**Kick-off: benchtop high-shear homogenizer with stand**

Development labs for creams, sauces, inks and paints need to emulsify and disperse small batches in their own open vessels. We will build 1,000 a year. The selling price is about €1,100, so works cost must stay under €450.

**Work**
- Batches of 0.2 to 10 L, through any vessel mouth from 40 mm.
- Tip speed of at least 25 m/s, with speed adjustable down to 500 rpm and displayed.
- Immersion from 60 to 150 mm.
- Smooth running over the whole speed range.
- Ten minutes on, ten off.

**Stand**
- Holds a full vessel of 150 N.
- The working head lifts clear of a vessel 350 mm high.
- Height and reach are set by hand, and the setting holds three times the hanging weight.
- At most 850 mm high with the head clear of a 1 L beaker (105 mm across, 145 mm high).
- Bench space 300 mm wide by 500 mm deep at any setting, without the cord.
- Under 12 kg, so that one person can carry it.
- Stands on a 10 degree slope at full height.

**Cleaning and service**
- Everything that touches the sample suits food, strips with tools we supply, and bears an autoclave at 121 °C.
- The rest is wiped with ethanol.
- Wearing parts of the drive can be changed from outside.

**Supply**
- 230 V, 50 Hz, through a detachable cord on an IEC C14 inlet. IEC 61010-1 applies, and mains emission limits must be met.

**Our means**
We have a general machine shop, sheet-metal work, welding and an assembly room. Regular suppliers offer castings, forgings, plastic and rubber mouldings, extrusions, springs, gears, printed film, circuit boards, motors and surface finishing.

The designer's answer:

**What the brief fixes**

1. **A small head means high speed.** A 40 mm mouth leaves room for a 36 mm stator and a rotor near 30 mm. At 25 m/s that rotor must turn at 25 / (π × 0.030) = 265 rev/s, or 15,900 rpm. I choose 18,000 rpm.

2. **The stand's load cases.** Drive and clamp weigh about 4.7 kg, or roughly 45 N. The motor axis is at most 223 mm in front of the upright with the arm still fully gripped, so the moment is 45 × 0.223 = 10 N m. The tilt case is worst with the drive at the top.

**Getting 18,000 rpm at this price**

3. **A bought universal motor set, 230 V and 510 W.** A direct 50 Hz induction motor stays below 3,000 rpm and would need a 159 mm rotor. A brushless motor reaches the speed but needs an inverter. The universal motor needs a triac and a simple controller, which serves the cost target. Its price is brush wear, so each brush sits behind a screw cap on the outside of the housing.

4. **Speed control.** A twelve-tooth wheel on the shaft gives 12 × 300 = 3,600 pulses a second at full speed. Two keys set the speed and three digits show it. A thermal protector on the field coil opens at 130 °C.

**Shearing without rubbing**

5. **Rotor and stator.** The stator bore is 30 mm and the rotor 29.4 mm, a gap of 0.3 mm. Four claws sweep twelve slots, 2.5 mm wide and 18 mm high. Both pieces are turned 304, with the stator slit by a saw and the rotor milled.

6. **The head has its own shaft.** An extended motor shaft would save a coupling, but the head could not then go to the autoclave without opening the drive. Here a sealed 688 ball bearing in the collar carries the shaft, and a slit PTFE bush guides its foot. The bush takes 0.065 mm of the gap and the rotor's fit 0.015 mm. The claws hang below the bush, where its play grows a little, so about 0.2 mm is left.

7. **Coupling.** A 3 mm cross pin rises into a 3.2 mm slot. Four ramps meet in two points, so the pin slides off into the slot and cannot rest on a level crest.

8. **Threads that tighten.** The motor turns clockwise seen from above. Drag tightens right-hand threads on the coupling and rotor, and left-hand threads on the stator and collar.

9. **Liquid cools the bush.** It enters through a hole whose top is 40 mm above the tip. The upper hole in the tube starts 168 mm above the tip and lets liquid out before it reaches the head bearing at 199 mm.

**Holding 45 N out in front of a rod**

10. **Top entry on one upright.** A drive under the vessel would need a sealed opening in it, and users bring their own vessels. A rack lift would be easier on the arm but adds a rack, pinion and brake. I use a cross clamp with two 90 degree V-jaws, on a 16 mm upright and a 16 mm arm. Free to turn in their jaws, the rods would let the drive swing off the base, where it can tip the stand. So a hardened 5 mm guide pin through the clamp's middle stands in a groove along each rod. It reaches 4 mm deep, and with the knob loose a rod can leave its V by only 2 mm. The arm's thread stops at a chance angle and could unscrew, so the arm is tightened and pinned in its bracket before it is grooved. On a 10 degree slope the drive turns the upright with up to 45 × sin 10° × 0.223 = 1.7 N m. The upright's M10 bolt, tightened to 45 N m, presses with 22,500 N and resists with 0.15 × 22,500 × 0.0065 = 22 N m.

11. **Clamp force.** At 2.5 N m an M8 screw presses with 2,500 / (0.2 × 8) = 1,560 N. Screw tip and V together resist sliding with 0.15 × 2.414 × 1,560 = 565 N, taking friction as 0.15.

12. **A heavy base.** The steel plate is 235 × 330 × 8 mm and weighs 4.9 kg. With the drive at the top and the stop collar right under its clamp, the centre of mass is about 376 mm up and 83 mm inside the side feet, so it tips at about 12 degrees. In aluminium the same plate weighs 1.7 kg and the machine tips below 9 degrees.

**One line of bores, and cold air**

13. **Three aluminium housings, 92 mm across.** They locate in 88 mm registers and are held by eight M4 screws. At 1,000 a year I turn and mill them from 6061 to avoid casting tools. Seams stay bare and the screws have serrated washers, so earth passes from housing to housing.

14. **The lower motor bearing and the head's socket share one 22 mm bore**, which lines up the head with the motor.

15. **Air.** An 11-blade fan draws air in at the back of the cap, over the boards and through the motor, and blows it out at the back, away from the sample.

**Making**

- Base: laser-cut, drilled, tapped, powder-coated with masked threads.
- Upright, arm, clamp screws, stop collar, pillars: turned from bar. The upright is then grooved, and the arm once it is pinned in its bracket.
- Clamp and arm bracket: milled aluminium, with rounded inside corners.
- Head pieces: turned stainless steel. The collar is TIG-welded to the tube away from its thread.
- Bush: turned PTFE.
- Cap, lid and keys in flame-retardant ABS, fan in glass-filled nylon: injection moulded, with draft.
- Knobs: phenolic, moulded over the screws.
- Speed wheel, films and rotor key: laser-cut.
- Two circuit boards: etched, populated and soldered.
- Bought: motor set, bearings, brush gear, inlet, rocker switch, feet, spanner, fasteners and electronic components.

**Assembly**

1. Screw the four feet to the base. Bolt the upright on, its groove to the left, with one M10 bolt on a wedge-lock washer, then slide on the stop collar and the clamp with its guide pin.
2. Screw the socket to the fan housing from inside. Its screws stand on a 30 mm circle, so the bearing passes between their heads.
3. Add the armature with fan, bearings and coupling, then the field housing, wave washer and brush housing. Draw the motor lead through its grommet and fit the tie screws.
4. Plug the brush leads on through the air windows. Fit brushes, caps, speed wheel and earth screw.
5. Fit cap, power board, pillars, display board, inlet and lid, then window, keys, panel and rating plate.
6. Screw on the bracket with the arm pinned in it, and put the drive in the clamp.
7. Build the head, push it up until the pin is in the slot, and screw it into the socket.

**Check against the brief**

| Target | Verdict |
|---|---|
| Tip speed 25 m/s | Met: π × 0.0294 × 300 = 27.7 m/s at rated speed |
| Down to 500 rpm, displayed | To be tested; the control is meant to reach 300 rpm |
| 40 mm mouth | Met: 36 mm |
| Immersion 60 to 150 mm | Met: 40 to 168 mm between the holes |
| Batches of 0.2 to 10 L | To be tested at both ends |
| Smooth over the range | Missed: the head is estimated to resonate near 10,900 rpm |
| Ten minutes on, ten off | To be tested |
| 150 N vessel | Met: the vessel adds about 150 × 286 / (4 × 2,507) = 4.3 MPa in the plate, and S235 yields at 235 MPa |
| Clears a 350 mm vessel | Met: 413 mm with the clamp fully on the rod |
| Hand setting, three times the weight | Met by calculation, to be confirmed by test: sliding has 565 N against 135 N. At full reach three times the weight tilts the jaws with 30 N m, more than the tightened screw's 1,560 × 0.013 = 20 N m, but a rod can tilt in its V only by driving the screw back. The thread stops that at 30 / 0.013 = 2,310 N, or 2,310 / 36.6 = 63 MPa in the M8 screw, whose 303 steel bears about 190 MPa before it yields |
| Height 850 mm | Met: 766 mm |
| Bench space 300 × 500 mm | Met: at most 235 × 430 mm, with the arm pushed fully back; the guide pin keeps the drive facing forward |
| Under 12 kg | Met: 10.9 kg |
| 10 degree slope | Met by calculation: about 12 degrees, drive facing forward |
| Food contact, 121 °C | Materials chosen for it; cycles to be tested |
| Strips with supplied tools | To be tested: rotor key and 6 mm spanner free the rotor, but collar and stator have no flats and must come loose by hand. If they don't, both need flats and a spanner to fit |
| The rest wiped with ethanol | To be tested on the ABS, the polycarbonate window, the films and the paint |
| Wearing parts from outside | Met for the brushes; missed for the motor's bearings, which need the casing opened. Question to the buyer: may a workshop open it for them? |
| C14 inlet | Met: rated 250 V and 10 A, for about 510 / 230 = 2.2 A |
| IEC 61010-1, emission | To be tested; triac and brushes disturb the mains, so the power board needs a filter, which isn't in the model yet |
| Works cost €450 | Not costed |

**Trade-offs, and what must change**

- The slender 16 mm tube gives the reach but causes the resonance. The first units need a vibration sweep, and users should not dwell at that speed. A thicker tube must lift the resonance a fifth above top speed, to at least 1.2 × 18,000 = 21,600 rpm; its size has to be worked out for the whole head.
- There is no counterweight. The user must carry 45 N when loosening the height knob. A stop collar, locked on the upright below the clamp beforehand, catches the drive if the hand slips. At 2.5 N m its screw tip and bore hold 2 × 0.15 × 1,560 = 468 N, so a fall of 160 mm pushes it about 45 × 160 / (468 - 45) = 17 mm down. A longer fall pushes it further, and a collar left loose catches nothing. A marking beside the height knob must say to lock it first.
- The knobs are plain 28 mm barrels, so the full 2.5 N m takes a firm grip. Users have to try it; if it is too much for them, the knobs need lobes.
- Running dry ruins the bush, and with the head lifted out, fingers can reach the rotor through the stator's open foot. The panel must warn of both, and the risk assessment to IEC 61010-1 must settle whether a switch has to stop the motor there.
- The head is 28 mm to one side of the base's middle, so a wide pot stands off-centre to it.

**Open points**

The model that follows still has the slender tube. Release needs the thicker one, with weight and tipping angle worked out again, and also the mains filter, the warnings, the risk assessment, the open tests, the costing and the buyer's answer on the bearings.

design.py (build123d, millimetres) builds the pieces and their assembly, and ends with product, the parts list, where each made piece names the folder of its shop programs. Its other words: bodies: what moves as one, the first standing still; joins: how the copies of a body hold; joints: a tree, each at 0 in the pose drawn; after: joints that move first; holds_by: the pair that keeps a setting, or hand, or load; flexible: thin and springy; stops: copies that meet at the end of a range; followers: pushed along until they touch; springs: their two ends; order: each copy with the way it comes from, and how far; show: about six seconds of the product at work; comes_out: pulls right out; along: threaded on before the wire is fixed; beside: lies by the product; pushed: stays until it is moved on; carries: the load of its use; yearly: how many are made in a year; spec: the ratings, loads, sizes and flows of such a product; harnesses: wires and cables with their ends, holds and runs, cut to length. Part 1 of 2:

FILE: design.py
"""Benchtop rotor-stator homogenizer on a stand: 230 V, 510 W, 300 to 18,000 rpm."""
from math import cos, radians, sin, sqrt, tan

from build123d import *


# Stand
BASE_W, BASE_L, BASE_T = 235, 330, 8
FOOT_D, FOOT_H, FOOT_WEB = 22, 10, 4
FOOT_AT = [(x * (BASE_W / 2 - 22), y * (BASE_L / 2 - 22)) for x in (-1, 1) for y in (-1, 1)]
FOOT_TAP = 5.2
ROD_D, UPRIGHT_L, UPRIGHT_Y, UPRIGHT_HOLE = 16, 748, 128, 10.5
ARM_L, ARM_THREAD, TOMMY_D, TOMMY_Z = 150, 18, 5, 143  # rear end, with a hole for the bar that tightens the arm
# One pin through the clamp's middle stands in a groove along each rod and keeps both from turning
GUIDE_PIN_D, GUIDE_PIN_HOLE, GUIDE_PIN_L, GROOVE_W, GROOVE_DEPTH, UPRIGHT_GROOVE, ARM_GROOVE = 5, 4.97, 20, 5.2, 4.4, 310, 8
ARM_PIN_D, ARM_PIN_HOLE, ARM_PIN_L, ARM_PIN_AT = 4, 3.97, 24, 12  # fitted before the arm is grooved
STOP_D, STOP_H, STOP_DROP = 40, 30, 160  # the stop collar is drawn where it lets the drive down into a 1 L beaker
# Cross clamp: u runs along the screws from its middle, v from a jaw's mouth to its back
ROD_U, BLOCK_U, BOSS_U, CLAMP_U = 14, 9.5, 24, 38
CLAMP_W, JAW_FLOOR, JAW_BACK, JAW_R = 26, 11.5, 29, 4.2
VEE_U = ROD_U - ROD_D / sqrt(2)  # root of a 90 degree V
JAW_OUTSIDE = [(CLAMP_U, -CLAMP_W / 2, 3), (CLAMP_U, CLAMP_W / 2), (CLAMP_U - 7, JAW_BACK, 1), (0, JAW_BACK, 1), (-BLOCK_U, CLAMP_W / 2, 10.5),
               (-BOSS_U, CLAMP_W / 2), (-BOSS_U, -CLAMP_W / 2)]
JAW_INSIDE = [(BLOCK_U, -CLAMP_W / 2, 4), (BLOCK_U, VEE_U - BLOCK_U), (VEE_U, 0, JAW_R), (BLOCK_U, BLOCK_U - VEE_U),
              (BLOCK_U, JAW_FLOOR, JAW_R), (BOSS_U, JAW_FLOOR, JAW_R), (BOSS_U, -CLAMP_W / 2, 4),
              (BOSS_U + 5, -CLAMP_W / 2), (BOSS_U + 5, -CLAMP_W), (0, -CLAMP_W), (0, -CLAMP_W / 2)]
SCREW_L, SCREW_OUT = 63, 19
KNOB_D, KNOB_L, KNOB_NOSE = 28, 53, 16
BRACKET_W, BRACKET_H, BRACKET_BACK, BRACKET_FRONT = 46, 58, 50, 41
BOSS_D, BOSS_END, BRACKET_PITCH, ARM_TAP = 26, 86, 42, 21

# Drive: heights from the underside of the fan housing
DRIVE_Y, DRIVE_Z, ARM_Z = -72, 450, 82
BODY_D, SEAM_1, SEAM_2, BODY_H = 92, 43, 123, 168
REGISTER_D, REGISTER_H, FIELD_D, FLOOR_T = 88, 3, 72, 12
FIELD_Z, FIELD_H, COIL_H, ARMATURE_D = 61, 45, 15, 38.5
BAFFLE_D, BAFFLE_T = 42, 2  # leads the air into the fan's eye
BEARING_D, BEARING_W, LOWER_BEARING_Z, UPPER_BEARING_Z, WEB_Z = 22, 7, 5, 157, 156
TIE_R, TIE_GRIP, TIE_TAP, TIE_COUNTERBORE, LOCK_T = 40.5, 35, 11, 8, 0.5  # serrated washers carry the earth across the bare seams
SOCKET_R, SOCKET_TAP = 15, 9.5  # the lower bearing goes in between the heads of these screws
OUTLET_Z, OUTLET_L, OUTLET_W = (25, 34), 44, 6
AIR_R, AIR_W, AIR_ARC, WEB_TAP = 23.5, 12, 60, 10  # the brush leads are plugged in through the two air windows
EARTH_AT, EARTH_TAP, LEAD_AT, LEAD_HOLE = (17, 23), 8.5, (-11, 23), 8
SENSOR_AT, SIGHT_D = (16, 0), 6  # between the wheel's teeth the speed sensor looks into a dark hole
FAN_D, FAN_Z, FAN_H, FAN_T, FAN_HUB_D, FAN_BORE, FAN_BLADES = 64, 24, 14, 2, 15, 9.9, 11
BRUSH_Z, BRUSH_ROOM_D, COMMUTATOR_D, BRUSH_W, BRUSH_T, BRUSH_L = 141, 60, 26, 10, 6, 14
HOLDER_D, HOLDER_START, HOLDER_SEAT, HOLDER_END, GUIDE_END, GUIDE_T = 18, 27, 39, 42.2, 37.5, 0.5  # from the motor's axis
BRUSH_CAP_D, BRUSH_CAP_AT, BRUSH_TAB_R, BRUSH_TAB_Y = 24, 42.5, 22, 6
FIELD_FIT, KEYWAY = 0.08, 1  # the tips of the set screws stand in keyways and square the field and the brush holders
SPRING_D, SPRING_WIRE = 5.5, 0.4
PROTECTOR_AT, PROTECTOR_L = (4, 26), 20
MOTOR_END, MOTOR_PILOT_Z = -6, 1
WHEEL_Z, WHEEL_D, WHEEL_ROOT, WHEEL_T, WHEEL_TEETH = BODY_H + 1.5, 36, 25, 1.5, 12
STUB_D, STUB_FLATS, STUB_H = 5.5, 4.5, 1.4  # the plain washer nips the wheel and lands on the stub
PLATE_W, PLATE_H, PLATE_Z, PLATE_T = 66, 22, 89, 0.3

# Cap: heights from its underside
CAP_D, CAP_WAIST, CAP_TOP_D, CAP_H, CAP_BACK, WALL = 93, 97.5, 104, 47, 44.5, 2.5
CAP_OPENING, LID_D, LID_H, LIP_H = 67, 101, 6, 3
PILLAR_X, PILLAR_THREAD, BOARD_Z, BOARD_T = 38, 20, 10, 1.6
PILLAR_L = CAP_H - BOARD_Z - BOARD_T
POWER_D, POWER_FRONT, POWER_BACK = 86, -25, 21
TRIAC_AT, TRIAC_LEGS, TRIAC_HOLE_Z, TRIAC_TAB = (-25, 17), [(-2.54, -2.7), (0, -7), (2.54, -2.7)], 16.5, 1.3  # TO-220, middle leg formed
SINK_W, SINK_D, SINK_H, SINK_BASE = 16, 12, 25, 4.5  # the fins overhang the board, in the air from the left vents
DISPLAY_BOARD_W, DISPLAY_BOARD_H, DISPLAY_BOARD_Y, DISPLAY_BOARD_Z = 62, 38, -29.4, 6
FORK_X, FORK_DEPTH, FORK_LEAD_IN = 23.5, 6.5, 2.5
PANEL_W, PANEL_H, PANEL_Z, PANEL_R, PANEL_LEAN, FILM = 67, 30, 23, 48, 6.5, 0.5
WINDOW_W, WINDOW_H, WINDOW_LAP = 33, 17, 2
KEY_X, KEY_W, KEY_H, KEY_L, KEY_SLOPE, KEY_TRAVEL = 25.5, 7, 11, 7.5, 31, 0.25
KEY_FOOT_H, KEY_FOOT_L = 15, 3.5  # the key's foot lies captive under the panel
INLET_W, INLET_H, INLET_Z = 27, 31, 26  # IEC 60320 C14 with fuse drawer
ROCKER_AT, ROCKER_W, ROCKER_D, ROCKER_SWING = (0, 0), 19, 12.7, 24  # mains switch in the lid
# Inside that switch, with heights from the rocker's pivot: a sprung plunger slides over a contact blade that tips on a fulcrum
ROCKER_KEEL, ROCKER_PIN_D, ROCKER_PIN_L, STEM_W, STEM_L = 3.7, 2, 11.4, 4, 6.2
POCKET_L, POCKET_W, WELL_DEPTH, FULCRUM_Z, CONTACT_X, CONTACT_R = 17.5, 10.4, 10, -8.5, 5, 0.75
BLADE_L, BLADE_W, BLADE_T, BLADE_TILT, LUG_GAP, LUG_W, LUG_H = 12, 4, 0.5, 10, 5.5, 1.2, 4
CLICK_D, CLICK_L, CLICK_WIRE, CLICK_SEAT_Z, CLICK_LIFT = 2.5, 4.5, 0.4, 1.6, 0.6  # the plunger and its spring
CLICK_Z = (FULCRUM_Z * cos(radians(BLADE_TILT)) + BLADE_T + CLICK_D / 2) / cos(radians(BLADE_TILT + ROCKER_SWING / 2)) - CLICK_D / 2 + CLICK_L

# Working head
HEAD_L, SOCKET_L, COLLAR_L, COLLAR_SEAT, COLLAR_NOSE, SOCKET_PILOT = 240, 25, 29, 10, 12.5, 4.5
HEAD_BEARING_D, HEAD_BEARING_W, HEAD_BEARING_Z, CIRCLIP_T = 16, 5, -41, 0.8  # the shaft hangs in this sealed bearing, clear of the bush's ends
CIRCLIP_GROOVE, SHIM_T = 0.9, 0.5  # the shim keeps the circlip's ears off the bearing's outer ring
STATOR_D, STATOR_BORE, STATOR_L, NECK_D, CHAMBER_H, STATOR_FLOOR = 36, 30, 61, 25, 22, 44
SLOTS, SLOT_H, SLOT_W = 12, 18, 2.5
SHEAR_GAP, END_GAP, BUSH_L, BUSH_SLIT, BUSH_BORE, JOURNAL_D = 0.3, 1, 15, 2.5, 8.1, 7.97  # the slit gives the bush room to grow at 120 C
FEED_D, FEED_Z, BUSH_PIN_D, BUSH_PIN_HOLE, BUSH_PIN_L, BUSH_PIN_Z = 3, 38.5, 2, 1.98, 8, 34  # at the back, a hole feeds the slit and a pin keys it
ROTOR_L, CLAW_H, CLAW_GAP, DISC_T, HUB_D, ROTOR_PILOT = 27, 15, 10, 4, 14, 4  # the rotor is centred on the journal's end
TUBE_D, TUBE_BORE, TUBE_THREAD, SIDE_HOLE = 16, 12, 12, 4
# The pin is past the ramps and between the slot's flanks before the collar's thread can catch
COUPLING_D, COUPLING_L, COUPLING_SLOT, COUPLING_SLOT_W, RAMP, RAMP_CUTTER = 14, 38, 19, 3.2, 0.75, 82
RAMP_ACROSS = sqrt(tan(radians(RAMP_CUTTER / 2)) ** -2 - RAMP ** 2)  # slopes along and across the slot, as a cone of that angle leaves them
PIN_D, PIN_HOLE, PIN_L, PIN_Z = 3, 2.97, 14, -16
SHAFT_TOP, FLATS, FLATS_L = -7.5, 6, 5  # spanner flats, which stand out of the collar
TUBE_Z, COLLAR_Z, COUPLING_Z = STATOR_FLOOR - HEAD_L, -SOCKET_L - COLLAR_L, LOWER_BEARING_Z - COUPLING_L
TUBE_L = COLLAR_Z + COLLAR_SEAT - TUBE_Z
SIDE_HOLES = (24, TUBE_L - 26)  # liquid inlet and overflow, at the back
ROTOR_TOP = TUBE_Z - BUSH_L - END_GAP
SHAFT_Z = ROTOR_TOP - (ROTOR_L - CLAW_H)
SHAFT_L, JOURNAL_Z, SHOULDER_Z, SEAT_Z = [z - SHAFT_Z for z in (SHAFT_TOP, ROTOR_TOP - ROTOR_PILOT, TUBE_Z + END_GAP, HEAD_BEARING_Z)]
SHIM_Z = SEAT_Z + HEAD_BEARING_W
CIRCLIP_Z = SHIM_Z + SHIM_T

# The tools that strip the head lie on the bench behind the base
TOOLS_Y, ROTOR_KEY_W, ROTOR_KEY_L, ROTOR_KEY_H, ROTOR_KEY_T, SPANNER_L = 190, 27, 70, 40, 3, 105

# Half sections of the turned pieces: the outside, then the inside, each upward as (diameter, z, chamfer)
UPRIGHT = [(ROD_D, 0, 0.3), (ROD_D, UPRIGHT_L, 1)], [(10, 0), (10, 18), (8.5, 18), (8.5, 23), (0, 23), (0, UPRIGHT_L)]
ARM = [(12, -ARM_THREAD, 1.2), (12, -3), (9.5, -3), (9.5, 0), (ROD_D, 0), (ROD_D, ARM_L, 1)], [(0, -ARM_THREAD), (0, ARM_L)]
CLAMP_SCREW = [(8, 0, 1), (8, SCREW_L)], [(0, 0), (0, SCREW_L)]
FAN_HOUSING = ([(BODY_D, 0, 1), (BODY_D, SEAM_1, 0.5)],
               [(BEARING_D, 0, 0.5), (BEARING_D, FLOOR_T, 0.3), (FIELD_D, FLOOR_T), (FIELD_D, SEAM_1 - REGISTER_H),
                (REGISTER_D, SEAM_1 - REGISTER_H), (REGISTER_D, SEAM_1, 0.3)])
FIELD_HOUSING_Z, FIELD_HOUSING_L, SPIGOT_D, SPIGOT_H = SEAM_1 - REGISTER_H, SEAM_2 - SEAM_1 + 2 * REGISTER_H, REGISTER_D - 0.05, REGISTER_H + 0.2
FIELD_HOUSING = ([(SPIGOT_D, 0, 0.5), (SPIGOT_D, SPIGOT_H), (BODY_D, SPIGOT_H, 0.5), (BODY_D, FIELD_HOUSING_L - SPIGOT_H, 0.5),
                  (SPIGOT_D, FIELD_HOUSING_L - SPIGOT_H), (SPIGOT_D, FIELD_HOUSING_L, 0.5)],
                 [(BAFFLE_D, 0), (BAFFLE_D, BAFFLE_T), (68, BAFFLE_T), (68, FIELD_Z - FIELD_HOUSING_Z), (FIELD_D, FIELD_Z - FIELD_HOUSING_Z),
                  (FIELD_D, FIELD_HOUSING_L, 0.5)])
BRUSH_HOUSING_L, WASHER_SEAT = BODY_H - SEAM_2, UPPER_BEARING_Z + BEARING_W + 0.7 - SEAM_2
BRUSH_HOUSING = ([(BODY_D, 0, 0.5), (BODY_D, BRUSH_HOUSING_L, 0.5)],
                 [(REGISTER_D, 0, 0.3), (REGISTER_D, REGISTER_H), (BRUSH_ROOM_D, REGISTER_H, 0.5), (BRUSH_ROOM_D, WEB_Z - SEAM_2),
                  (BEARING_D, WEB_Z - SEAM_2, 0.5), (BEARING_D, WASHER_SEAT), (16, WASHER_SEAT), (16, BRUSH_HOUSING_L)])
PILLAR = [(4, -PILLAR_THREAD, 0.5), (4, 0), (9, 0), (9, PILLAR_L)], [(0, -PILLAR_THREAD), (0, PILLAR_L)]
COUPLING_THREAD = MOTOR_END - 0.5 - COUPLING_Z, MOTOR_PILOT_Z - 1 - COUPLING_Z
COUPLING = ([(COUPLING_D, 0), (COUPLING_D, COUPLING_L, 1)],
            [(8.5, 0), (8.5, COUPLING_THREAD[0]), *[(6, z) for z in COUPLING_THREAD], (8, COUPLING_THREAD[1]), (8, COUPLING_L)])
SOCKET = ([(35, 0), (40, 2), (40, 4), (37, 5), (37, SOCKET_L), (BEARING_D - 0.03, SOCKET_L), (BEARING_D - 0.03, SOCKET_L + LOWER_BEARING_Z, 0.3)],
          [(23, 0, 0.5), (23, SOCKET_PILOT), (22, SOCKET_PILOT), (22, 15), (20.5, 15), (20.5, 18), (19, 18), (19, SOCKET_L + LOWER_BEARING_Z)])
COLLAR_TOP, COLLAR_FLOOR = COLLAR_L + COLLAR_NOSE, HEAD_BEARING_Z - COLLAR_Z
COLLAR = ([(32, 0, 1.5), (32, COLLAR_L, 0.5), (22.95, COLLAR_L), (22.95, COLLAR_L + 3), (19.8, COLLAR_L + 3), (19.8, COLLAR_L + 5.5),
           (22, COLLAR_L + 5.5), (22, COLLAR_TOP, 1)],
          [(TUBE_D + 0.05, 0), (TUBE_D + 0.05, COLLAR_SEAT), (14, COLLAR_SEAT), (14, COLLAR_FLOOR), (HEAD_BEARING_D, COLLAR_FLOOR),
           (HEAD_BEARING_D, COLLAR_FLOOR + 6), (HEAD_BEARING_D + 0.5, COLLAR_FLOOR + 7), (HEAD_BEARING_D + 0.5, COLLAR_TOP)])
TUBE = [(14.8, 0), (14.8, 3), (TUBE_D, 3.6), (TUBE_D, TUBE_L, 0.5)], [(TUBE_BORE, 0), (TUBE_BORE, TUBE_L)]
STATOR = ([(STATOR_D, 0), (STATOR_D, 24), (NECK_D, 32), (NECK_D, STATOR_L, 0.5)],
          [(STATOR_BORE, 0), (STATOR_BORE, CHAMBER_H), (20, CHAMBER_H), (20, STATOR_FLOOR - BUSH_L), (11, STATOR_FLOOR - BUSH_L),
           (11, STATOR_FLOOR - 2), (13.2, STATOR_FLOOR - 2), (13.2, STATOR_FLOOR), (15, STATOR_FLOOR), (15, STATOR_FLOOR + 2.5),
           (TUBE_D, STATOR_FLOOR + 2.5), (TUBE_D, STATOR_FLOOR + 11), (TUBE_D + 0.1, STATOR_FLOOR + 11), (TUBE_D + 0.1, STATOR_L, 0.3)])
BUSH = [(11, 0, 0.4), (11, BUSH_L - 2), (13, BUSH_L - 2), (13, BUSH_L)], [(BUSH_BORE, 0), (BUSH_BORE, BUSH_L, 0.4)]
SHAFT = ([(6, 0, 0.7), (6, JOURNAL_Z - 1.6), (4.6, JOURNAL_Z - 1.6), (4.6, JOURNAL_Z), (JOURNAL_D, JOURNAL_Z, 0.3), (JOURNAL_D, SHOULDER_Z),
          (10, SHOULDER_Z, 0.5), (10, SEAT_Z), (8.006, SEAT_Z), (8.006, CIRCLIP_Z), (7.6, CIRCLIP_Z), (7.6, CIRCLIP_Z + CIRCLIP_GROOVE),  # k5 seat, DIN 471 groove
          (7.95, CIRCLIP_Z + CIRCLIP_GROOVE), (7.95, SHAFT_L, 0.5)], [(0, 0), (0, SHAFT_L)])
ROTOR_D = STATOR_BORE - 2 * SHEAR_GAP
ROTOR = ([(ROTOR_D, 0), (ROTOR_D, CLAW_H + DISC_T, 0.5), (HUB_D, CLAW_H + DISC_T), (HUB_D, ROTOR_L, 0.5)],
         [(21, 0), (21, CLAW_H), (6, CLAW_H), (6, ROTOR_L - ROTOR_PILOT), (8, ROTOR_L - ROTOR_PILOT), (8, ROTOR_L, 0.3)])

UP, DOWN = (Align.CENTER, Align.CENTER, Align.MIN), (Align.CENTER, Align.CENTER, Align.MAX)
TIE_AT = [(TIE_R * cos(radians(a)), TIE_R * sin(radians(a))) for a in range(45, 360, 90)]
SOCKET_AT = [(SOCKET_R * cos(radians(a)), SOCKET_R * sin(radians(a))) for a in range(0, 360, 120)]
PILLAR_AT = [(-PILLAR_X, 0), (PILLAR_X, 0)]
HOLDER_SCREW_AT = [(side * (BRUSH_ROOM_D / 2 + HOLDER_SEAT) / 2, 0) for side in (-1, 1)]
KEY_AT = [(-KEY_X, 0), (KEY_X, 0)]
BRACKET_AT = [(0, -BRACKET_PITCH / 2), (0, BRACKET_PITCH / 2)]
PANEL_PLANE = Plane.XZ.shift_origin((0, 0, PANEL_Z))
PANEL_AXIS = Location((0, 0, PANEL_Z), (PANEL_LEAN, 0, 0))


def polygon(corners, plane=Plane.XY, soften=fillet):
    """A face through corners (x, y) or (x, y, size of the corner's fillet or chamfer)."""
    with BuildSketch(plane) as sketch:
        with BuildLine():
            Polyline([c[:2] for c in corners], close=True)
        make_face()
        for x, y, size in [c for c in corners if len(c) == 3]:
            soften(sketch.vertices().sort_by_distance((x, y, 0))[0], size)
    return sketch.sketch


def level(piece, z):
    """The flat face at that height."""
    return piece.faces().filter_by(Plane.XY).filter_by_position(Axis.Z, z, z)[0]


def half_section(outside, inside):
    return polygon([(d / 2, *rest) for d, *rest in outside + inside[::-1]], Plane.XZ, chamfer)


def turned(outside, inside):
    with BuildPart() as piece:
        revolve(half_section(outside, inside), Axis.Z)
    return piece.part


def ring(outer, inner, height):
    with BuildPart() as piece:
        Cylinder(outer / 2, height, align=UP)
        Hole(inner / 2)
    return piece.part


# ---- Stand
def make_base():
    with BuildPart() as base:
        with BuildSketch():
            RectangleRounded(BASE_W, BASE_L, 2)
            with Locations((0, UPRIGHT_Y)):
                Circle(UPRIGHT_HOLE / 2, mode=Mode.SUBTRACT)
        extrude(amount=BASE_T)
        with Locations(*FOOT_AT):
            Hole(2, FOOT_TAP)
    return base.part


def groove(side, start, end):
    """What the guide pin's groove takes from a rod, on its +x or -x side; it runs out at the end."""
    with BuildPart() as cut:
        with BuildSketch(Plane.YZ.offset(side * (ROD_D / 2 - GROOVE_DEPTH))), Locations((0, (start + end + GROOVE_W) / 2)):
            SlotOverall(end + GROOVE_W - start, GROOVE_W, rotation=90)
        extrude(amount=side * ROD_D)
    return cut.part


def make_upright():
    with BuildPart() as upright:
        revolve(half_section(*UPRIGHT), Axis.Z)
        add(groove(-1, UPRIGHT_GROOVE, UPRIGHT_L), mode=Mode.SUBTRACT)
    return upright.part


def make_arm():
    with BuildPart() as arm:
        revolve(half_section(*ARM), Axis.Z)
        with Locations(Location((0, 0, TOMMY_Z), (90, 0, 0))):
            Hole(TOMMY_D / 2)
        with Locations(Location((0, 0, -ARM_PIN_AT), (0, 90, 0))):
            Hole(ARM_PIN_HOLE / 2)
        add(groove(1, ARM_GROOVE, ARM_L), mode=Mode.SUBTRACT)
    return arm.part


def make_cross_clamp():
    """Two jaws back to back: the arm's opens upward, the upright's to the front."""
    jaws = Plane((0, 0, 0), x_dir=(-1, 0, 0), z_dir=(0, -1, 0)), Plane.XY
    with BuildPart() as clamp:
        for plane in jaws:
            extrude(polygon(JAW_OUTSIDE, plane), CLAMP_W / 2, both=True)
        for plane in jaws:
            extrude(polygon(JAW_INSIDE, plane), JAW_BACK, both=True, mode=Mode.SUBTRACT)
        with Locations(Plane.YZ.offset(CLAMP_U), Plane.YZ.offset(-CLAMP_U)):
            Hole(4, CLAMP_U - BOSS_U + 1)
        with Locations(Location((0, 0, 0), (0, 90, 0))):
            Hole(GUIDE_PIN_HOLE / 2, BLOCK_U)  # drilled through a clamp screw's hole
    return clamp.part


def make_stop_collar():
    with BuildPart() as collar:
        revolve(half_section([(STOP_D, -STOP_H / 2, 0.5), (STOP_D, STOP_H / 2, 0.5)],
                             [(ROD_D + 0.1, -STOP_H / 2, 0.5), (ROD_D + 0.1, STOP_H / 2, 0.5)]), Axis.Z)
        with Locations(Plane.YZ.offset(STOP_D / 2)):
            Hole(4, STOP_D / 2)
    return collar.part


def make_clamp_screw():
    # The end inside the knob is knurled; it is drawn smooth
    return turned(*CLAMP_SCREW)


def make_knob():
    with BuildPart() as knob:
        revolve(polygon([(0, KNOB_L - 2), (8, KNOB_L - 2), (9, KNOB_L), (KNOB_D / 2 - 0.5, KNOB_L, 3), (KNOB_D / 2, KNOB_NOSE),
                         (7, 0), (0, 0)], Plane.XZ), Axis.Z)
        Hole(4, SCREW_L - SCREW_OUT)
    return knob.part


def make_arm_bracket():
    """z points backward from the motor's axis, which lies along y."""
    with BuildPart() as bracket:
        with BuildSketch(Plane.XY.offset(BRACKET_FRONT)):
            RectangleRounded(BRACKET_W, BRACKET_H, 2)
        extrude(amount=BRACKET_BACK - BRACKET_FRONT)
        with Locations((0, 0, BRACKET_BACK)):
            Cylinder(BOSS_D / 2, BOSS_END - BRACKET_BACK, align=UP)
        chamfer(bracket.edges().sort_by(Axis.Z)[-1], 1)
        Cylinder(BODY_D / 2, BRACKET_H, rotation=(90, 0, 0), mode=Mode.SUBTRACT)
        with Locations((0, 0, BOSS_END)):
            Hole(6, ARM_TAP)
        with Locations(*BRACKET_AT):
            Hole(2.75, BOSS_END)
        with Locations(Location((0, 0, BOSS_END - ARM_PIN_AT), (0, 90, 0))):
            Hole(ARM_PIN_HOLE / 2)
    return bracket.part


# ---- Drive
def make_fan_housing():
    with BuildPart() as housing:
        revolve(half_section(*FAN_HOUSING), Axis.Z)
        with Locations(Plane.XY.rotated((180, 0, 0))), Locations(*TIE_AT):
            CounterBoreHole(2.25, TIE_COUNTERBORE / 2, FIELD_HOUSING_Z - TIE_GRIP)
        with Locations(*SOCKET_AT):
            Hole(2.25)
        with BuildSketch(Plane.XZ), Locations(*[(0, z) for z in OUTLET_Z]):
            SlotOverall(OUTLET_L, OUTLET_W)
        extrude(amount=-BODY_D, mode=Mode.SUBTRACT)
    return housing.part


def make_field_housing():
    with BuildPart() as housing:
        revolve(half_section(*FIELD_HOUSING), Axis.Z)
        with Locations((0, 0, 0), (0, 0, FIELD_HOUSING_L)), Locations(*TIE_AT):
            Hole(2, TIE_TAP)
        with Locations(Location((0, BODY_D / 2, ARM_Z - FIELD_HOUSING_Z), (-90, 0, 0))), Locations(*BRACKET_AT, (0, 0)):
            Hole(2.5, 15)  # the middle one, under the bracket, takes the field's set screw
    return housing.part


def make_brush_housing():
    with BuildPart() as housing:
        revolve(half_section(*BRUSH_HOUSING), Axis.Z)
        with Locations((0, 0, BRUSH_HOUSING_L)):
            with Locations(*TIE_AT):
                CounterBoreHole(2.25, TIE_COUNTERBORE / 2, BRUSH_HOUSING_L - REGISTER_H - TIE_GRIP)
            with Locations(*PILLAR_AT):
                Hole(2, WEB_TAP)
            with Locations(EARTH_AT):
                Hole(2, EARTH_TAP)
        with BuildSketch(Plane.XY.offset(WEB_Z - SEAM_2)):
            for middle in (0, 180):
                SlotArc(CenterArc((0, 0), AIR_R, middle - AIR_ARC / 2, AIR_ARC, mode=Mode.PRIVATE), AIR_W)
            for place, d in ((LEAD_AT, LEAD_HOLE), (SENSOR_AT, SIGHT_D)):
                with Locations(place):
                    Circle(d / 2)
        extrude(amount=BODY_H - WEB_Z, mode=Mode.SUBTRACT)
        with Locations(*[Location((side * BODY_D / 2, 0, BRUSH_Z - SEAM_2), (0, side * 90, 0)) for side in (-1, 1)]):
            CounterBoreHole(HOLDER_D / 2, BRUSH_CAP_D / 2 + 0.25, BODY_D / 2 - HOLDER_SEAT, BODY_D / 2 - HOLDER_START)
        with Locations(*HOLDER_SCREW_AT):
            Hole(1.5, BRUSH_Z - SEAM_2)
    return housing.part


def make_fan():
    """The blades run in to the hub, which takes their pull."""
    with BuildPart() as fan:
        with BuildSketch():
            Circle(FAN_D / 2)
        extrude(amount=FAN_T, taper=1)
        with BuildSketch(Plane.XY.offset(FAN_T)), PolarLocations(FAN_HUB_D / 2 - 1, FAN_BLADES):
            Rectangle((FAN_D - FAN_HUB_D) / 2 + 0.4, 1.8, align=(Align.MIN, Align.CENTER))
        extrude(amount=FAN_H - FAN_T, taper=1)
        fillet([edge for root in level(fan, FAN_T).inner_wires() for edge in root.edges()], 0.4)
        with BuildSketch(Plane.XY.offset(FAN_T)):
            Circle(FAN_HUB_D / 2)
        extrude(amount=FAN_H - FAN_T, taper=1)
        Hole(FAN_BORE / 2)
    return fan.part


def stub(play=0):
    """The section of the armature's end, whose two flats drive the speed wheel."""
    with BuildSketch() as section:
        Circle((STUB_D + play) / 2)
        Rectangle(2 * STUB_D, STUB_FLATS + play, mode=Mode.INTERSECT)
    return section.sketch


def make_speed_wheel():
    with BuildPart() as wheel:
        with BuildSketch():
            Circle(WHEEL_D / 2)
            with PolarLocations(WHEEL_D / 2, WHEEL_TEETH):
                SlotOverall(WHEEL_D - WHEEL_ROOT, 3.5, mode=Mode.SUBTRACT)
            add(stub(0.2), mode=Mode.SUBTRACT)
        extrude(amount=WHEEL_T)
    return wheel.part


def recess(outline, radius, depth, axis):
    """What an outline, seen from the front, cuts from a shell round an axis."""
    with BuildPart() as shell:
        with Locations(axis):
            Cylinder(radius + depth, 80)
            Cylinder(radius, 80, mode=Mode.SUBTRACT)
        extrude(outline, 60, mode=Mode.INTERSECT)
    return shell.part


def film(outline, radius, thickness, axis):
    """A label that is wrapped round an axis, with square-cut edges."""
    with BuildPart() as label:
        thicken(recess(outline, radius, thickness, axis).faces().sort_by(SortBy.AREA)[-2:].sort_by(Axis.Y)[0], -thickness)
    return label.part


def make_rating_plate():
    with BuildSketch(Plane.XZ) as outline:
        RectangleRounded(PLATE_W, PLATE_H, 1)
    return film(outline.sketch, BODY_D / 2, PLATE_T, Location())


# ---- Cap
def cap_body(wall=0):
    """The flared body with its flat back; with a wall, the room inside it."""
    with BuildPart() as body:
        with BuildSketch(Plane.XZ):
            with BuildLine():
                flare = Spline((CAP_D / 2 - wall, 0), (CAP_WAIST / 2 - wall, CAP_H / 2), (CAP_TOP_D / 2 - wall, CAP_H))
                Polyline(flare @ 1, (0, CAP_H), (0, 0), flare @ 0)
            make_face()
        revolve(axis=Axis.Z)
        split(bisect_by=Plane((0, CAP_BACK - wall, INLET_Z), z_dir=(0, -1, 0.01 if wall else 0)))
    return body.part


def fork(foot):
    """Two ribs that stand on a floor at z = 0, with flared slots for the display board's edge at z = foot."""
    top, half = foot + FORK_DEPTH, BOARD_T / 2 + 0.1
    flank = [(half, foot), (half + 0.05, top - FORK_LEAD_IN), (half + FORK_LEAD_IN, top)]
    with BuildPart() as ribs:
        with BuildSketch(), Locations((-FORK_X, 0), (FORK_X, 0)):
            Rectangle(1.8, 9)
        extrude(amount=top, taper=1)
        extrude(polygon(flank + [(-y, z) for y, z in flank[::-1]], Plane.YZ), DISPLAY_BOARD_W / 2, both=True, mode=Mode.SUBTRACT)
    return ribs.part


def make_cap():
    with BuildPart() as cap:
        add(cap_body())
        add(split(cap_body(WALL), Plane.XY.offset(WALL), mode=Mode.PRIVATE), mode=Mode.SUBTRACT)
        fillet(level(cap, WALL).edges(), 0.7)
        with BuildSketch():
            Circle(CAP_OPENING / 2)
            SlotCenterPoint((EARTH_AT[0] + 6, EARTH_AT[1]), EARTH_AT, 9)  # room for the earth's ring terminal
        extrude(amount=WALL, mode=Mode.SUBTRACT)
        with Locations(*PILLAR_AT):
            Cone(4.3, 4.1, BOARD_Z, align=UP)
            Cone(2.15, 2.25, BOARD_Z, align=UP, mode=Mode.SUBTRACT)
        with Locations((0, DISPLAY_BOARD_Y - BOARD_T / 2, WALL)):
            add(fork(DISPLAY_BOARD_Z - WALL))
        with BuildSketch(Plane.XY.offset(WALL)), Locations((0, DISPLAY_BOARD_Y - BOARD_T / 2)), GridLocations(DISPLAY_BOARD_W + 3, 0, 2, 1):
            Rectangle(2.9, 1.8)  # stops for the display board's ends
        extrude(amount=BOARD_Z - WALL, taper=1)
        for width, height, radius in ((PANEL_W, PANEL_H, PANEL_R), (WINDOW_W + 2 * WINDOW_LAP, WINDOW_H + 2 * WINDOW_LAP, PANEL_R - FILM)):
            with BuildSketch(PANEL_PLANE, mode=Mode.PRIVATE) as seat:
                RectangleRounded(width + 0.6, height + 0.6, 2)
            add(recess(seat.sketch, radius, 4, PANEL_AXIS), mode=Mode.SUBTRACT)
        with BuildSketch(PANEL_PLANE):
            RectangleRounded(WINDOW_W, WINDOW_H, 1)
            with Locations(*KEY_AT):
                RectangleRounded(KEY_W + 0.6, KEY_FOOT_H + 0.6, 1)
        extrude(amount=CAP_D, mode=Mode.SUBTRACT)
        with BuildSketch(Plane.XZ.shift_origin((0, 0, INLET_Z))):
            RectangleRounded(INLET_W + 0.4, INLET_H + 0.4, 0.5)
            with GridLocations(57, 6, 2, 5):  # air inlets
                SlotOverall(11, 3)
        extrude(amount=-CAP_D, mode=Mode.SUBTRACT)
    return cap.part


def flat_backed(corners, back, lean):
    """A round body whose back is cut off at y = back, leaning inward as z rises."""
    with BuildPart() as body:
        revolve(polygon(corners, Plane.XZ), Axis.Z)
        split(bisect_by=Plane((0, back, 0), z_dir=(0, -1, -lean)))
    return body.part


def make_lid():
    lip, ceiling = CAP_TOP_D / 2 - WALL - 0.5, LID_H - WALL
    with BuildPart() as lid:
        add(flat_backed([(0, 0), (LID_D / 2, 0), (LID_D / 2 - 2, LID_H, 4), (0, LID_H)], CAP_BACK - 0.3, 0.05))
        add(flat_backed([(0, 0), (lip, 0), (lip - 0.3, -LIP_H), (0, -LIP_H)], CAP_BACK - WALL - 0.1, -0.05))
        add(flat_backed([(0, -LIP_H), (lip - 1.8, -LIP_H), (lip - 2.2, ceiling, 2), (0, ceiling)], CAP_BACK - WALL - 1.6, 0.05), mode=Mode.SUBTRACT)
        with Locations(*PILLAR_AT):
            Cone(5, 5.2, LID_H - WALL, align=UP)
            with Locations((0, 0, WALL)):
                Cone(3.2, 3.3, LID_H - WALL, align=UP, mode=Mode.SUBTRACT)
            Hole(1.7)
        fillet([boss.edge() for boss in level(lid, ceiling).inner_wires()], 0.7)
        with Locations(Location((0, DISPLAY_BOARD_Y - BOARD_T / 2, LID_H - WALL), (0, 180, 0))):
            add(fork(CAP_H + LID_H - WALL - DISPLAY_BOARD_Z - DISPLAY_BOARD_H - 0.2))
        with Locations(ROCKER_AT):
            Box(ROCKER_W + 0.2, ROCKER_D + 0.2, LID_H, align=UP, mode=Mode.SUBTRACT)
    return lid.part


def make_panel():
    with BuildSketch(PANEL_PLANE) as outline:
        RectangleRounded(PANEL_W, PANEL_H, 2)
        RectangleRounded(WINDOW_W, WINDOW_H, 1, mode=Mode.SUBTRACT)
        with Locations(*KEY_AT):
            RectangleRounded(KEY_W + 1.6, KEY_H + 1.2, 1, mode=Mode.SUBTRACT)
    return film(outline.sketch, PANEL_R, FILM, PANEL_AXIS)


def make_window():
    with BuildSketch(PANEL_PLANE) as outline:
        RectangleRounded(WINDOW_W + 2 * WINDOW_LAP, WINDOW_H + 2 * WINDOW_LAP, 2)
    return film(outline.sketch, PANEL_R - FILM, FILM, PANEL_AXIS)


def make_key():
    with BuildPart() as key:
        for height, length in ((KEY_FOOT_H, KEY_FOOT_L), (KEY_H, KEY_L)):
            with BuildSketch():
                RectangleRounded(KEY_W, height, 1)
            extrude(amount=2 * KEY_L, taper=0.5)
            split(bisect_by=Plane.XY.rotated((0, KEY_SLOPE, 0)).move(Pos(0, 0, length)), keep=Keep.BOTTOM)
        Hole(1.725, 2)  # grips the switch's 3.5 mm plunger
        Cone(1.3, 1.2, KEY_L - 2.5, align=UP, mode=Mode.SUBTRACT)
    return key.part


def make_pillar():
    with BuildPart() as pillar:
        revolve(half_section(*PILLAR), Axis.Z)
        with BuildSketch():
            RegularPolygon(3.5, 6, major_radius=False)
        extrude(amount=PILLAR_L, both=True, mode=Mode.INTERSECT)
        with Locations((0, 0, PILLAR_L)):
            Hole(1.5, 7)
    return pillar.part


def make_power_board():
    with BuildPart() as board:
        with BuildSketch():
            Circle(POWER_D / 2)
            with Locations((0, (POWER_FRONT + POWER_BACK) / 2)):
                Rectangle(POWER_D + 2, POWER_BACK - POWER_FRONT, mode=Mode.INTERSECT)
            for place, radius in ((EARTH_AT, 5.5), (LEAD_AT, 4)):  # ways for the earth screw's driver and the motor's lead
                with Locations(place):
                    Circle(radius, mode=Mode.SUBTRACT)
        extrude(amount=BOARD_T)
        with Locations(*PILLAR_AT):
            Hole(2.15)
    return board.part


def make_display_board():
    with BuildPart() as board:
        Box(DISPLAY_BOARD_W, DISPLAY_BOARD_H, BOARD_T, align=UP)
    return board.part


# ---- Working head
def make_coupling():
    with BuildPart() as coupling:
        revolve(half_section(*COUPLING), Axis.Z)
        with BuildPart(mode=Mode.PRIVATE) as ramp:  # four of these meet in two points, off which the pin slides into the slot
            Box(COUPLING_D, COUPLING_D, COUPLING_SLOT, align=Align.MIN)
            split(bisect_by=Plane((0, COUPLING_D / 2, 0), z_dir=(RAMP, -RAMP_ACROSS, -1)))
            mirror(about=Plane.YZ)
            mirror(about=Plane.XZ)
        add(ramp.part, mode=Mode.SUBTRACT)
        Box(COUPLING_D, COUPLING_SLOT_W, COUPLING_SLOT, align=UP, mode=Mode.SUBTRACT)
    return coupling.part


def make_socket():
    with BuildPart() as socket:
        revolve(half_section(*SOCKET), Axis.Z)
        with Locations((0, 0, SOCKET_L)), Locations(*SOCKET_AT):
            Hole(2, SOCKET_TAP)
    return socket.part


def make_collar():
    return turned(*COLLAR)


def make_tube():
    with BuildPart() as tube:
        revolve(half_section(*TUBE), Axis.Z)
        with Locations(*[Location((0, TUBE_D / 2, z), (-90, 0, 0)) for z in SIDE_HOLES]):
            Hole(SIDE_HOLE / 2, TUBE_D / 2)
    return tube.part


def make_stator():
    with BuildPart() as stator:
        revolve(half_section(*STATOR), Axis.Z)
        with PolarLocations(STATOR_D / 2, SLOTS):
            Box(10, SLOT_W, SLOT_H, align=UP, mode=Mode.SUBTRACT)
        for z, d in ((FEED_Z, FEED_D), (BUSH_PIN_Z, BUSH_PIN_HOLE)):
            with Locations(Location((0, NECK_D / 2, z), (-90, 0, 0))):
                Hole(d / 2, NECK_D / 2)
    return stator.part


def make_bush():
    with BuildPart() as bush:
        revolve(half_section(*BUSH), Axis.Z)
        with Locations((0, 5)):
            Box(BUSH_SLIT, 10, BUSH_L, align=UP, mode=Mode.SUBTRACT)
    return bush.part


def make_inner_shaft():
    with BuildPart() as shaft:
        revolve(half_section(*SHAFT), Axis.Z)
        with Locations(Location((0, 0, PIN_Z - SHAFT_Z), (0, 90, 0))):
            Hole(PIN_HOLE / 2)
        with Locations((0, 0, SHAFT_L)), GridLocations(0, FLATS + 2, 1, 2):
            Box(10, 2, FLATS_L, align=DOWN, mode=Mode.SUBTRACT)
    return shaft.part


def make_rotor():
    with BuildPart() as rotor:
        revolve(half_section(*ROTOR), Axis.Z)
        with PolarLocations(0, 2, angular_range=180):
            Box(STATOR_D, CLAW_GAP, CLAW_H, align=UP, mode=Mode.SUBTRACT)
    return rotor.part


def make_rotor_key():
    """The blade goes between the rotor's claws; the wings are the handle."""
    neck = ROTOR_KEY_H / 2 - CLAW_H - 5
    side = [(ROTOR_KEY_L / 2, -ROTOR_KEY_H / 2, 4), (ROTOR_KEY_L / 2, neck, 4), (ROTOR_KEY_W / 2, neck, 3), (ROTOR_KEY_W / 2, ROTOR_KEY_H / 2, 1)]
    with BuildPart() as key:
        extrude(polygon(side + [(-x, y, r) for x, y, r in side[::-1]]), ROTOR_KEY_T)
    return key.part


# ---- Bought parts
def make_screw(d, length, head_d, head_h, key=0):
    """With a hexagon socket of that key, or a pan head with a cross recess."""
    with BuildPart() as screw:
        Cylinder(head_d / 2, head_h, align=UP)
        fillet(screw.edges().sort_by(Axis.Z)[-1], 0.4 if key else head_h / 2)
        Cylinder(d / 2, length, align=DOWN)
        with BuildSketch(Plane.XY.offset(head_h)):
            if key:
                RegularPolygon(key / 2, 6, major_radius=False)
            else:
                Rectangle(d, d / 5)
                Rectangle(d / 5, d)
        extrude(amount=-head_h / 2, mode=Mode.SUBTRACT)
    return screw.part


def make_set_screw(d, length):
    with BuildPart() as screw:
        Cylinder(d / 2, length, align=DOWN)
        chamfer(screw.edges().sort_by(Axis.Z)[0], 0.12 * d)
        with BuildSketch():
            RegularPolygon(d / 4, 6, major_radius=False)
        extrude(amount=-0.4 * length, mode=Mode.SUBTRACT)
    return screw.part


def make_bolt():
    with BuildPart() as bolt:
        with BuildSketch():
            RegularPolygon(8, 6, major_radius=False)
        extrude(amount=6.4)
        Cylinder(5, 25, align=DOWN)
    return bolt.part


def make_foot():
    return turned([(FOOT_D - 3, 0, 1), (FOOT_D, FOOT_H)], [(10, 0), (10, FOOT_H - FOOT_WEB), (4.3, FOOT_H - FOOT_WEB), (4.3, FOOT_H)])


def make_pin(d, length):
    return turned([(d, 0, d / 10), (d, length, d / 10)], [(0, 0), (0, length)])


def make_bearing(outside, width, ring_d):
    """Inner and outer ring for a shaft of 8."""
    # The row of balls is drawn as a rib on the inner ring
    def track(play):
        low, high = width / 3 - play / 5, 2 * width / 3 + play / 5
        return [(ring_d + play, low), (ring_d + 2 + play, low), (ring_d + 2 + play, high), (ring_d + play, high)]
    inner = turned([(ring_d, 0), *track(0), (ring_d, width)], [(8, 0), (8, width)])
    outer = turned([(outside, 0), (outside, width)],
                   [(outside - 3, 0), (outside - 3, 0.3), (ring_d + 0.1, 0.3), *track(0.1), (ring_d + 0.1, width - 0.3), (outside - 3, width - 0.3), (outside - 3, width)])
    return inner, outer


def make_circlip():
    with BuildPart() as clip:
        with BuildSketch():
            Circle(5.2)
            with Locations((5.3, -1.7), (5.3, 1.7)):
                Circle(1.3)
                Circle(0.6, mode=Mode.SUBTRACT)
            Circle(3.8, mode=Mode.SUBTRACT)
            Rectangle(8, 0.8, align=(Align.MIN, Align.CENTER), mode=Mode.SUBTRACT)
        extrude(amount=CIRCLIP_T)
    return clip.part


def make_spanner():
    with BuildPart() as spanner:
        with BuildSketch():
            Rectangle(SPANNER_L, 8)
            for turn, jaw in ((0, FLATS), (180, FLATS + 1)):
                with Locations(Rot(0, 0, turn) * Pos(SPANNER_L / 2, 0) * Rot(0, 0, 15)):
                    Circle(jaw + 1.5)
                    with Locations((8, 0)):
                        SlotOverall(20, jaw + 0.1, mode=Mode.SUBTRACT)
        extrude(amount=3.5)
    return spanner.part


def make_field():
    with BuildPart() as field:
        revolve(half_section([(FIELD_D + FIELD_FIT, 0, 0.5), (FIELD_D + FIELD_FIT, FIELD_H)], [(ARMATURE_D + 1, 0), (ARMATURE_D + 1, FIELD_H)]), Axis.Z)
        Box(56, 22, FIELD_H, align=UP, mode=Mode.SUBTRACT)  # air passes between the poles
        with Locations((0, FIELD_D / 2)):
            Box(5.2, 2 * KEYWAY, FIELD_H, align=UP, mode=Mode.SUBTRACT)
        for start in (35, 215):
            for z in (-COIL_H, FIELD_H):
                coil = polygon([(21, z), (31, z), (31, z + COIL_H), (21, z + COIL_H)], Plane.XZ.rotated((0, 0, start)))
                revolve(coil, Axis.Z, 110)
    return field.part


def make_armature():
    """Ends in a pilot and M6 for the coupling below, and is tapped M3 above."""
    # The fan's seat is knurled; knurl, windings and commutator bars are drawn smooth
    steps = [(6, MOTOR_END, MOTOR_PILOT_Z), (7.99, MOTOR_PILOT_Z, FLOOR_T), (10, FLOOR_T, FAN_Z + FAN_H), (12, FAN_Z + FAN_H, UPPER_BEARING_Z),
             (8, UPPER_BEARING_Z, WHEEL_Z), *[(8.006, z, z + BEARING_W) for z in (LOWER_BEARING_Z, UPPER_BEARING_Z)],  # k5 seats
             (ARMATURE_D, FIELD_Z, FIELD_Z + FIELD_H), (34, FIELD_Z - COIL_H, FIELD_Z + FIELD_H + COIL_H), (COMMUTATOR_D, BRUSH_Z - 12, BRUSH_Z + 9)]
    with BuildPart() as armature:
        for d, low, high in steps:
            with Locations((0, 0, low)):
                Cylinder(d / 2, high - low, align=UP)
        extrude(Pos(0, 0, WHEEL_Z) * stub(), STUB_H)
        with Locations((0, 0, WHEEL_Z + STUB_H)):
            Hole(1.5, 9)
    return armature.part


def make_protector():
    with BuildPart() as protector:
        Box(PROTECTOR_L, 8, 4, align=UP)
        fillet(protector.edges().filter_by(Axis.X), 1.5)
    return protector.part


def make_grommet():
    web = BODY_H - WEB_Z
    return turned([(LEAD_HOLE + 0.3, -web, 0.6), (LEAD_HOLE + 0.3, 0), (11, 0), (11, 4, 0.6)], [(4, -web), (4, 4)])


def make_brush_holder():
    """Like the other pieces of the brush gear, it lies along z, measured from the motor's axis; +x points down."""
    with BuildPart() as holder:
        revolve(half_section([(HOLDER_D - 0.04, HOLDER_START, 0.5), (HOLDER_D - 0.04, HOLDER_SEAT), (23, HOLDER_SEAT), (23, HOLDER_END)],
                             [(0, HOLDER_START), (0, GUIDE_END - 0.2), (14, GUIDE_END - 0.2), (14, HOLDER_END)]), Axis.Z)
        Box(BRUSH_W + 0.1 + 2 * GUIDE_T, BRUSH_T + 0.1 + 2 * GUIDE_T, HOLDER_END, align=UP, mode=Mode.SUBTRACT)
        with Locations((HOLDER_D / 2, 0)):
            Box(2 * KEYWAY, 3.2, HOLDER_SEAT - 2.5, align=UP, mode=Mode.SUBTRACT)
    return holder.part


def make_brush_guide():
    """A brass sleeve with a 4.8 mm tab that points up."""
    with BuildPart() as guide:
        with Locations((0, 0, GUIDE_END)):
            Box(BRUSH_W + 0.1 + 2 * GUIDE_T, BRUSH_T + 0.1 + 2 * GUIDE_T, GUIDE_END - COMMUTATOR_D / 2 - 2, align=DOWN)
        tab = [(4, 0), (4, BRUSH_TAB_Y + 0.4), (-5, BRUSH_TAB_Y + 0.4), (-5, BRUSH_TAB_Y - 0.4), (3.2, BRUSH_TAB_Y - 0.4), (3.2, 0)]
        extrude(polygon(tab, Plane.XY.offset(BRUSH_TAB_R)), 2.4, both=True)
        Box(BRUSH_W + 0.1, BRUSH_T + 0.1, GUIDE_END, align=UP, mode=Mode.SUBTRACT)
    return guide.part


def make_brush():
    with BuildPart() as brush:
        with Locations((0, 0, COMMUTATOR_D / 2 + BRUSH_L)):
            Box(BRUSH_W, BRUSH_T, BRUSH_L + 1, align=DOWN)
        Cylinder(COMMUTATOR_D / 2, 12, rotation=(0, 90, 0), mode=Mode.SUBTRACT)
    return brush.part


def make_brush_spring():
    return Pos(0, 0, COMMUTATOR_D / 2 + BRUSH_L) * ring(SPRING_D, SPRING_D - 2 * SPRING_WIRE, GUIDE_END - COMMUTATOR_D / 2 - BRUSH_L)


def make_brush_terminal():
    """The plate that the cap clamps on the guide's end, with the pigtail to the carbon."""
    # The pigtail lies slack inside the spring; it is drawn straight
    with BuildPart() as terminal:
        with Locations((0, 0, GUIDE_END)):
            Cylinder(6, GUIDE_T, align=UP)
            Cylinder(0.8, GUIDE_END - COMMUTATOR_D / 2 - BRUSH_L, align=DOWN)
    return terminal.part


def make_brush_cap():
    with BuildPart() as cap:
        with Locations((0, 0, BRUSH_CAP_AT)):
            Cylinder(BRUSH_CAP_D / 2, 4, align=UP)
            fillet(cap.edges().sort_by(Axis.Z)[-1], 1)
            Cylinder(7, BRUSH_CAP_AT - GUIDE_END - GUIDE_T, align=DOWN)
        with Locations((0, 0, BRUSH_CAP_AT + 4)):
            Box(12, 1.5, 1.2, align=DOWN, mode=Mode.SUBTRACT)  # screwdriver slot
    return cap.part


def make_triac():
    """Stands on the board, with its back on y = 0."""
    back = (Align.CENTER, Align.MAX, Align.MIN)
    with BuildPart() as triac:
        with Locations((0, 0, 3.5)):
            Box(10, 4.5, 9, align=back)
            Box(10, TRIAC_TAB, TRIAC_HOLE_Z - 0.7, align=back)
        with Locations(*TRIAC_LEGS):
            Box(0.8, 0.5, 3.5, align=UP)
        with Locations((0, -2.45, 3)):
            Box(0.8, 4.8, 0.5, align=back)
        with Locations(Location((0, 0, TRIAC_HOLE_Z), (90, 0, 0))):
            Hole(1.8)
    return triac.part


def make_heat_sink():
    with BuildPart() as sink:
        with BuildSketch():
            Rectangle(SINK_W, SINK_D, align=(Align.CENTER, Align.MIN))
            with Locations((0, SINK_BASE)), GridLocations(5, 0, 3, 1):
                Rectangle(3.8, SINK_D, align=(Align.CENTER, Align.MIN), mode=Mode.SUBTRACT)
        extrude(amount=SINK_H)
        with Locations(Location((0, 0, TRIAC_HOLE_Z), (90, 0, 0))):
            Hole(1.5)
    return sink.part

def snap_in(width, height, depth, rim):
    """The body of a panel part: a rim on z = 0, and a barb at each end under the wall."""
    with BuildPart() as body:
        Box(width + 2 * rim, height + 2 * rim, 2, align=UP)
        Box(width, height, depth, align=DOWN)
        barb = [(-width / 2 - 0.6, -WALL - 0.05), (width / 2 + 0.6, -WALL - 0.05), (width / 2, -WALL - 5), (-width / 2, -WALL - 5)]
        extrude(polygon(barb, Plane.XZ), 3, both=True)
    return body.part


def make_inlet():
    with BuildPart() as inlet:
        add(snap_in(INLET_W, INLET_H, 17, 1.7))
        mouth = [(-12.2, -3, 2), (12.2, -3, 2), (12.2, 8.5), (7.5, 13.3), (-7.5, 13.3), (-12.2, 8.5)]
        extrude(polygon(mouth, Plane.XY.offset(2)), 17, dir=(0, 0, -1), mode=Mode.SUBTRACT)
        for x, y, length in ((-7, 3, 12), (7, 3, 12), (0, 7, 15)):  # the earth pin makes first
            with Locations((x, y, -15)):
                Box(2, 4, length, align=UP)
                Box(0.8, 4.8, 9, align=DOWN)
        with Locations((0, -10, 2)):
            Box(23, 8, 0.8, align=UP)  # fuse drawer
    return inlet.part


def make_mains_switch():
    """Two ledges stop the rocker. In the well between them stand the blade's rest, its fulcrum and the fixed contact."""
    # Fulcrum and fixed contact are the inner ends of the two tabs; they are drawn as one with the body
    with BuildPart() as switch:
        add(snap_in(ROCKER_W, ROCKER_D, 11, 1))
        Box(POCKET_L, POCKET_W, 2 * ROCKER_KEEL * cos(radians(ROCKER_SWING / 2)), mode=Mode.SUBTRACT)
        for width, depth in ((POCKET_W, ROCKER_KEEL + 0.3), (BLADE_W + 0.6, WELL_DEPTH)):
            Box(BLADE_L + 0.4, width, depth, align=DOWN, mode=Mode.SUBTRACT)
        Cylinder(ROCKER_PIN_D / 2 + 0.03, ROCKER_PIN_L + 0.2, rotation=(90, 0, 0), mode=Mode.SUBTRACT)
        extrude(polygon([(-0.6, -WELL_DEPTH), (0.6, -WELL_DEPTH), (0, FULCRUM_Z)], Plane.XZ), BLADE_W / 2, both=True)
        contact_z = FULCRUM_Z - CONTACT_X * tan(radians(BLADE_TILT)) - CONTACT_R / cos(radians(BLADE_TILT))
        with Locations((-CONTACT_X, 0, contact_z), (CONTACT_X, 0, contact_z)):
            Sphere(CONTACT_R)
        with Locations((-3.5, 0, -11), (3.5, 0, -11)):
            Box(0.8, 4.8, 6, align=DOWN)
    return switch.part


def make_rocker():
    with BuildPart() as rocker:
        extrude(polygon([(-8, 3.4), (0, 2.6), (8, 3.4), (8, -2), (0, -ROCKER_KEEL), (-8, -2)], Plane.XZ), 5, both=True)
        Cylinder(ROCKER_PIN_D / 2, ROCKER_PIN_L, rotation=(90, 0, 0))
        Box(STEM_W, STEM_W, STEM_L, align=DOWN)
        with Locations((0, 0, CLICK_SEAT_Z)):
            Cylinder(CLICK_D / 2 + 0.05, CLICK_SEAT_Z + STEM_L, align=DOWN, mode=Mode.SUBTRACT)
    return rocker.part


def make_rocker_plunger():
    with BuildPart() as plunger:
        Cylinder(CLICK_D / 2, CLICK_L - CLICK_D / 2, align=DOWN)
        with Locations((0, 0, CLICK_D / 2 - CLICK_L)):
            Sphere(CLICK_D / 2)
    return plunger.part


def make_rocker_spring():
    return ring(CLICK_D, CLICK_D - 2 * CLICK_WIRE, CLICK_SEAT_Z - CLICK_Z)


def make_contact_blade():
    """The rocker's stem plays between the lugs, and so forces the blade over even if the contact sticks."""
    with BuildPart() as blade:
        Box(BLADE_L, BLADE_W, BLADE_T, align=UP)
        with GridLocations(LUG_GAP + LUG_W, BLADE_W - BLADE_T, 2, 2):
            Box(LUG_W, BLADE_T, LUG_H, align=UP)
    return blade.part


def make_key_switch():
    with BuildPart() as switch:
        Box(6, 6, 3.5, align=UP)
        with Locations((0, 0, 3.5)):
            Hole(1.8, 1.5 + KEY_TRAVEL)
    return switch.part


def make_plunger():
    with BuildPart() as plunger:
        with Locations((0, 0, 2)):
            Cylinder(1.75, 4, align=UP)
    return plunger.part
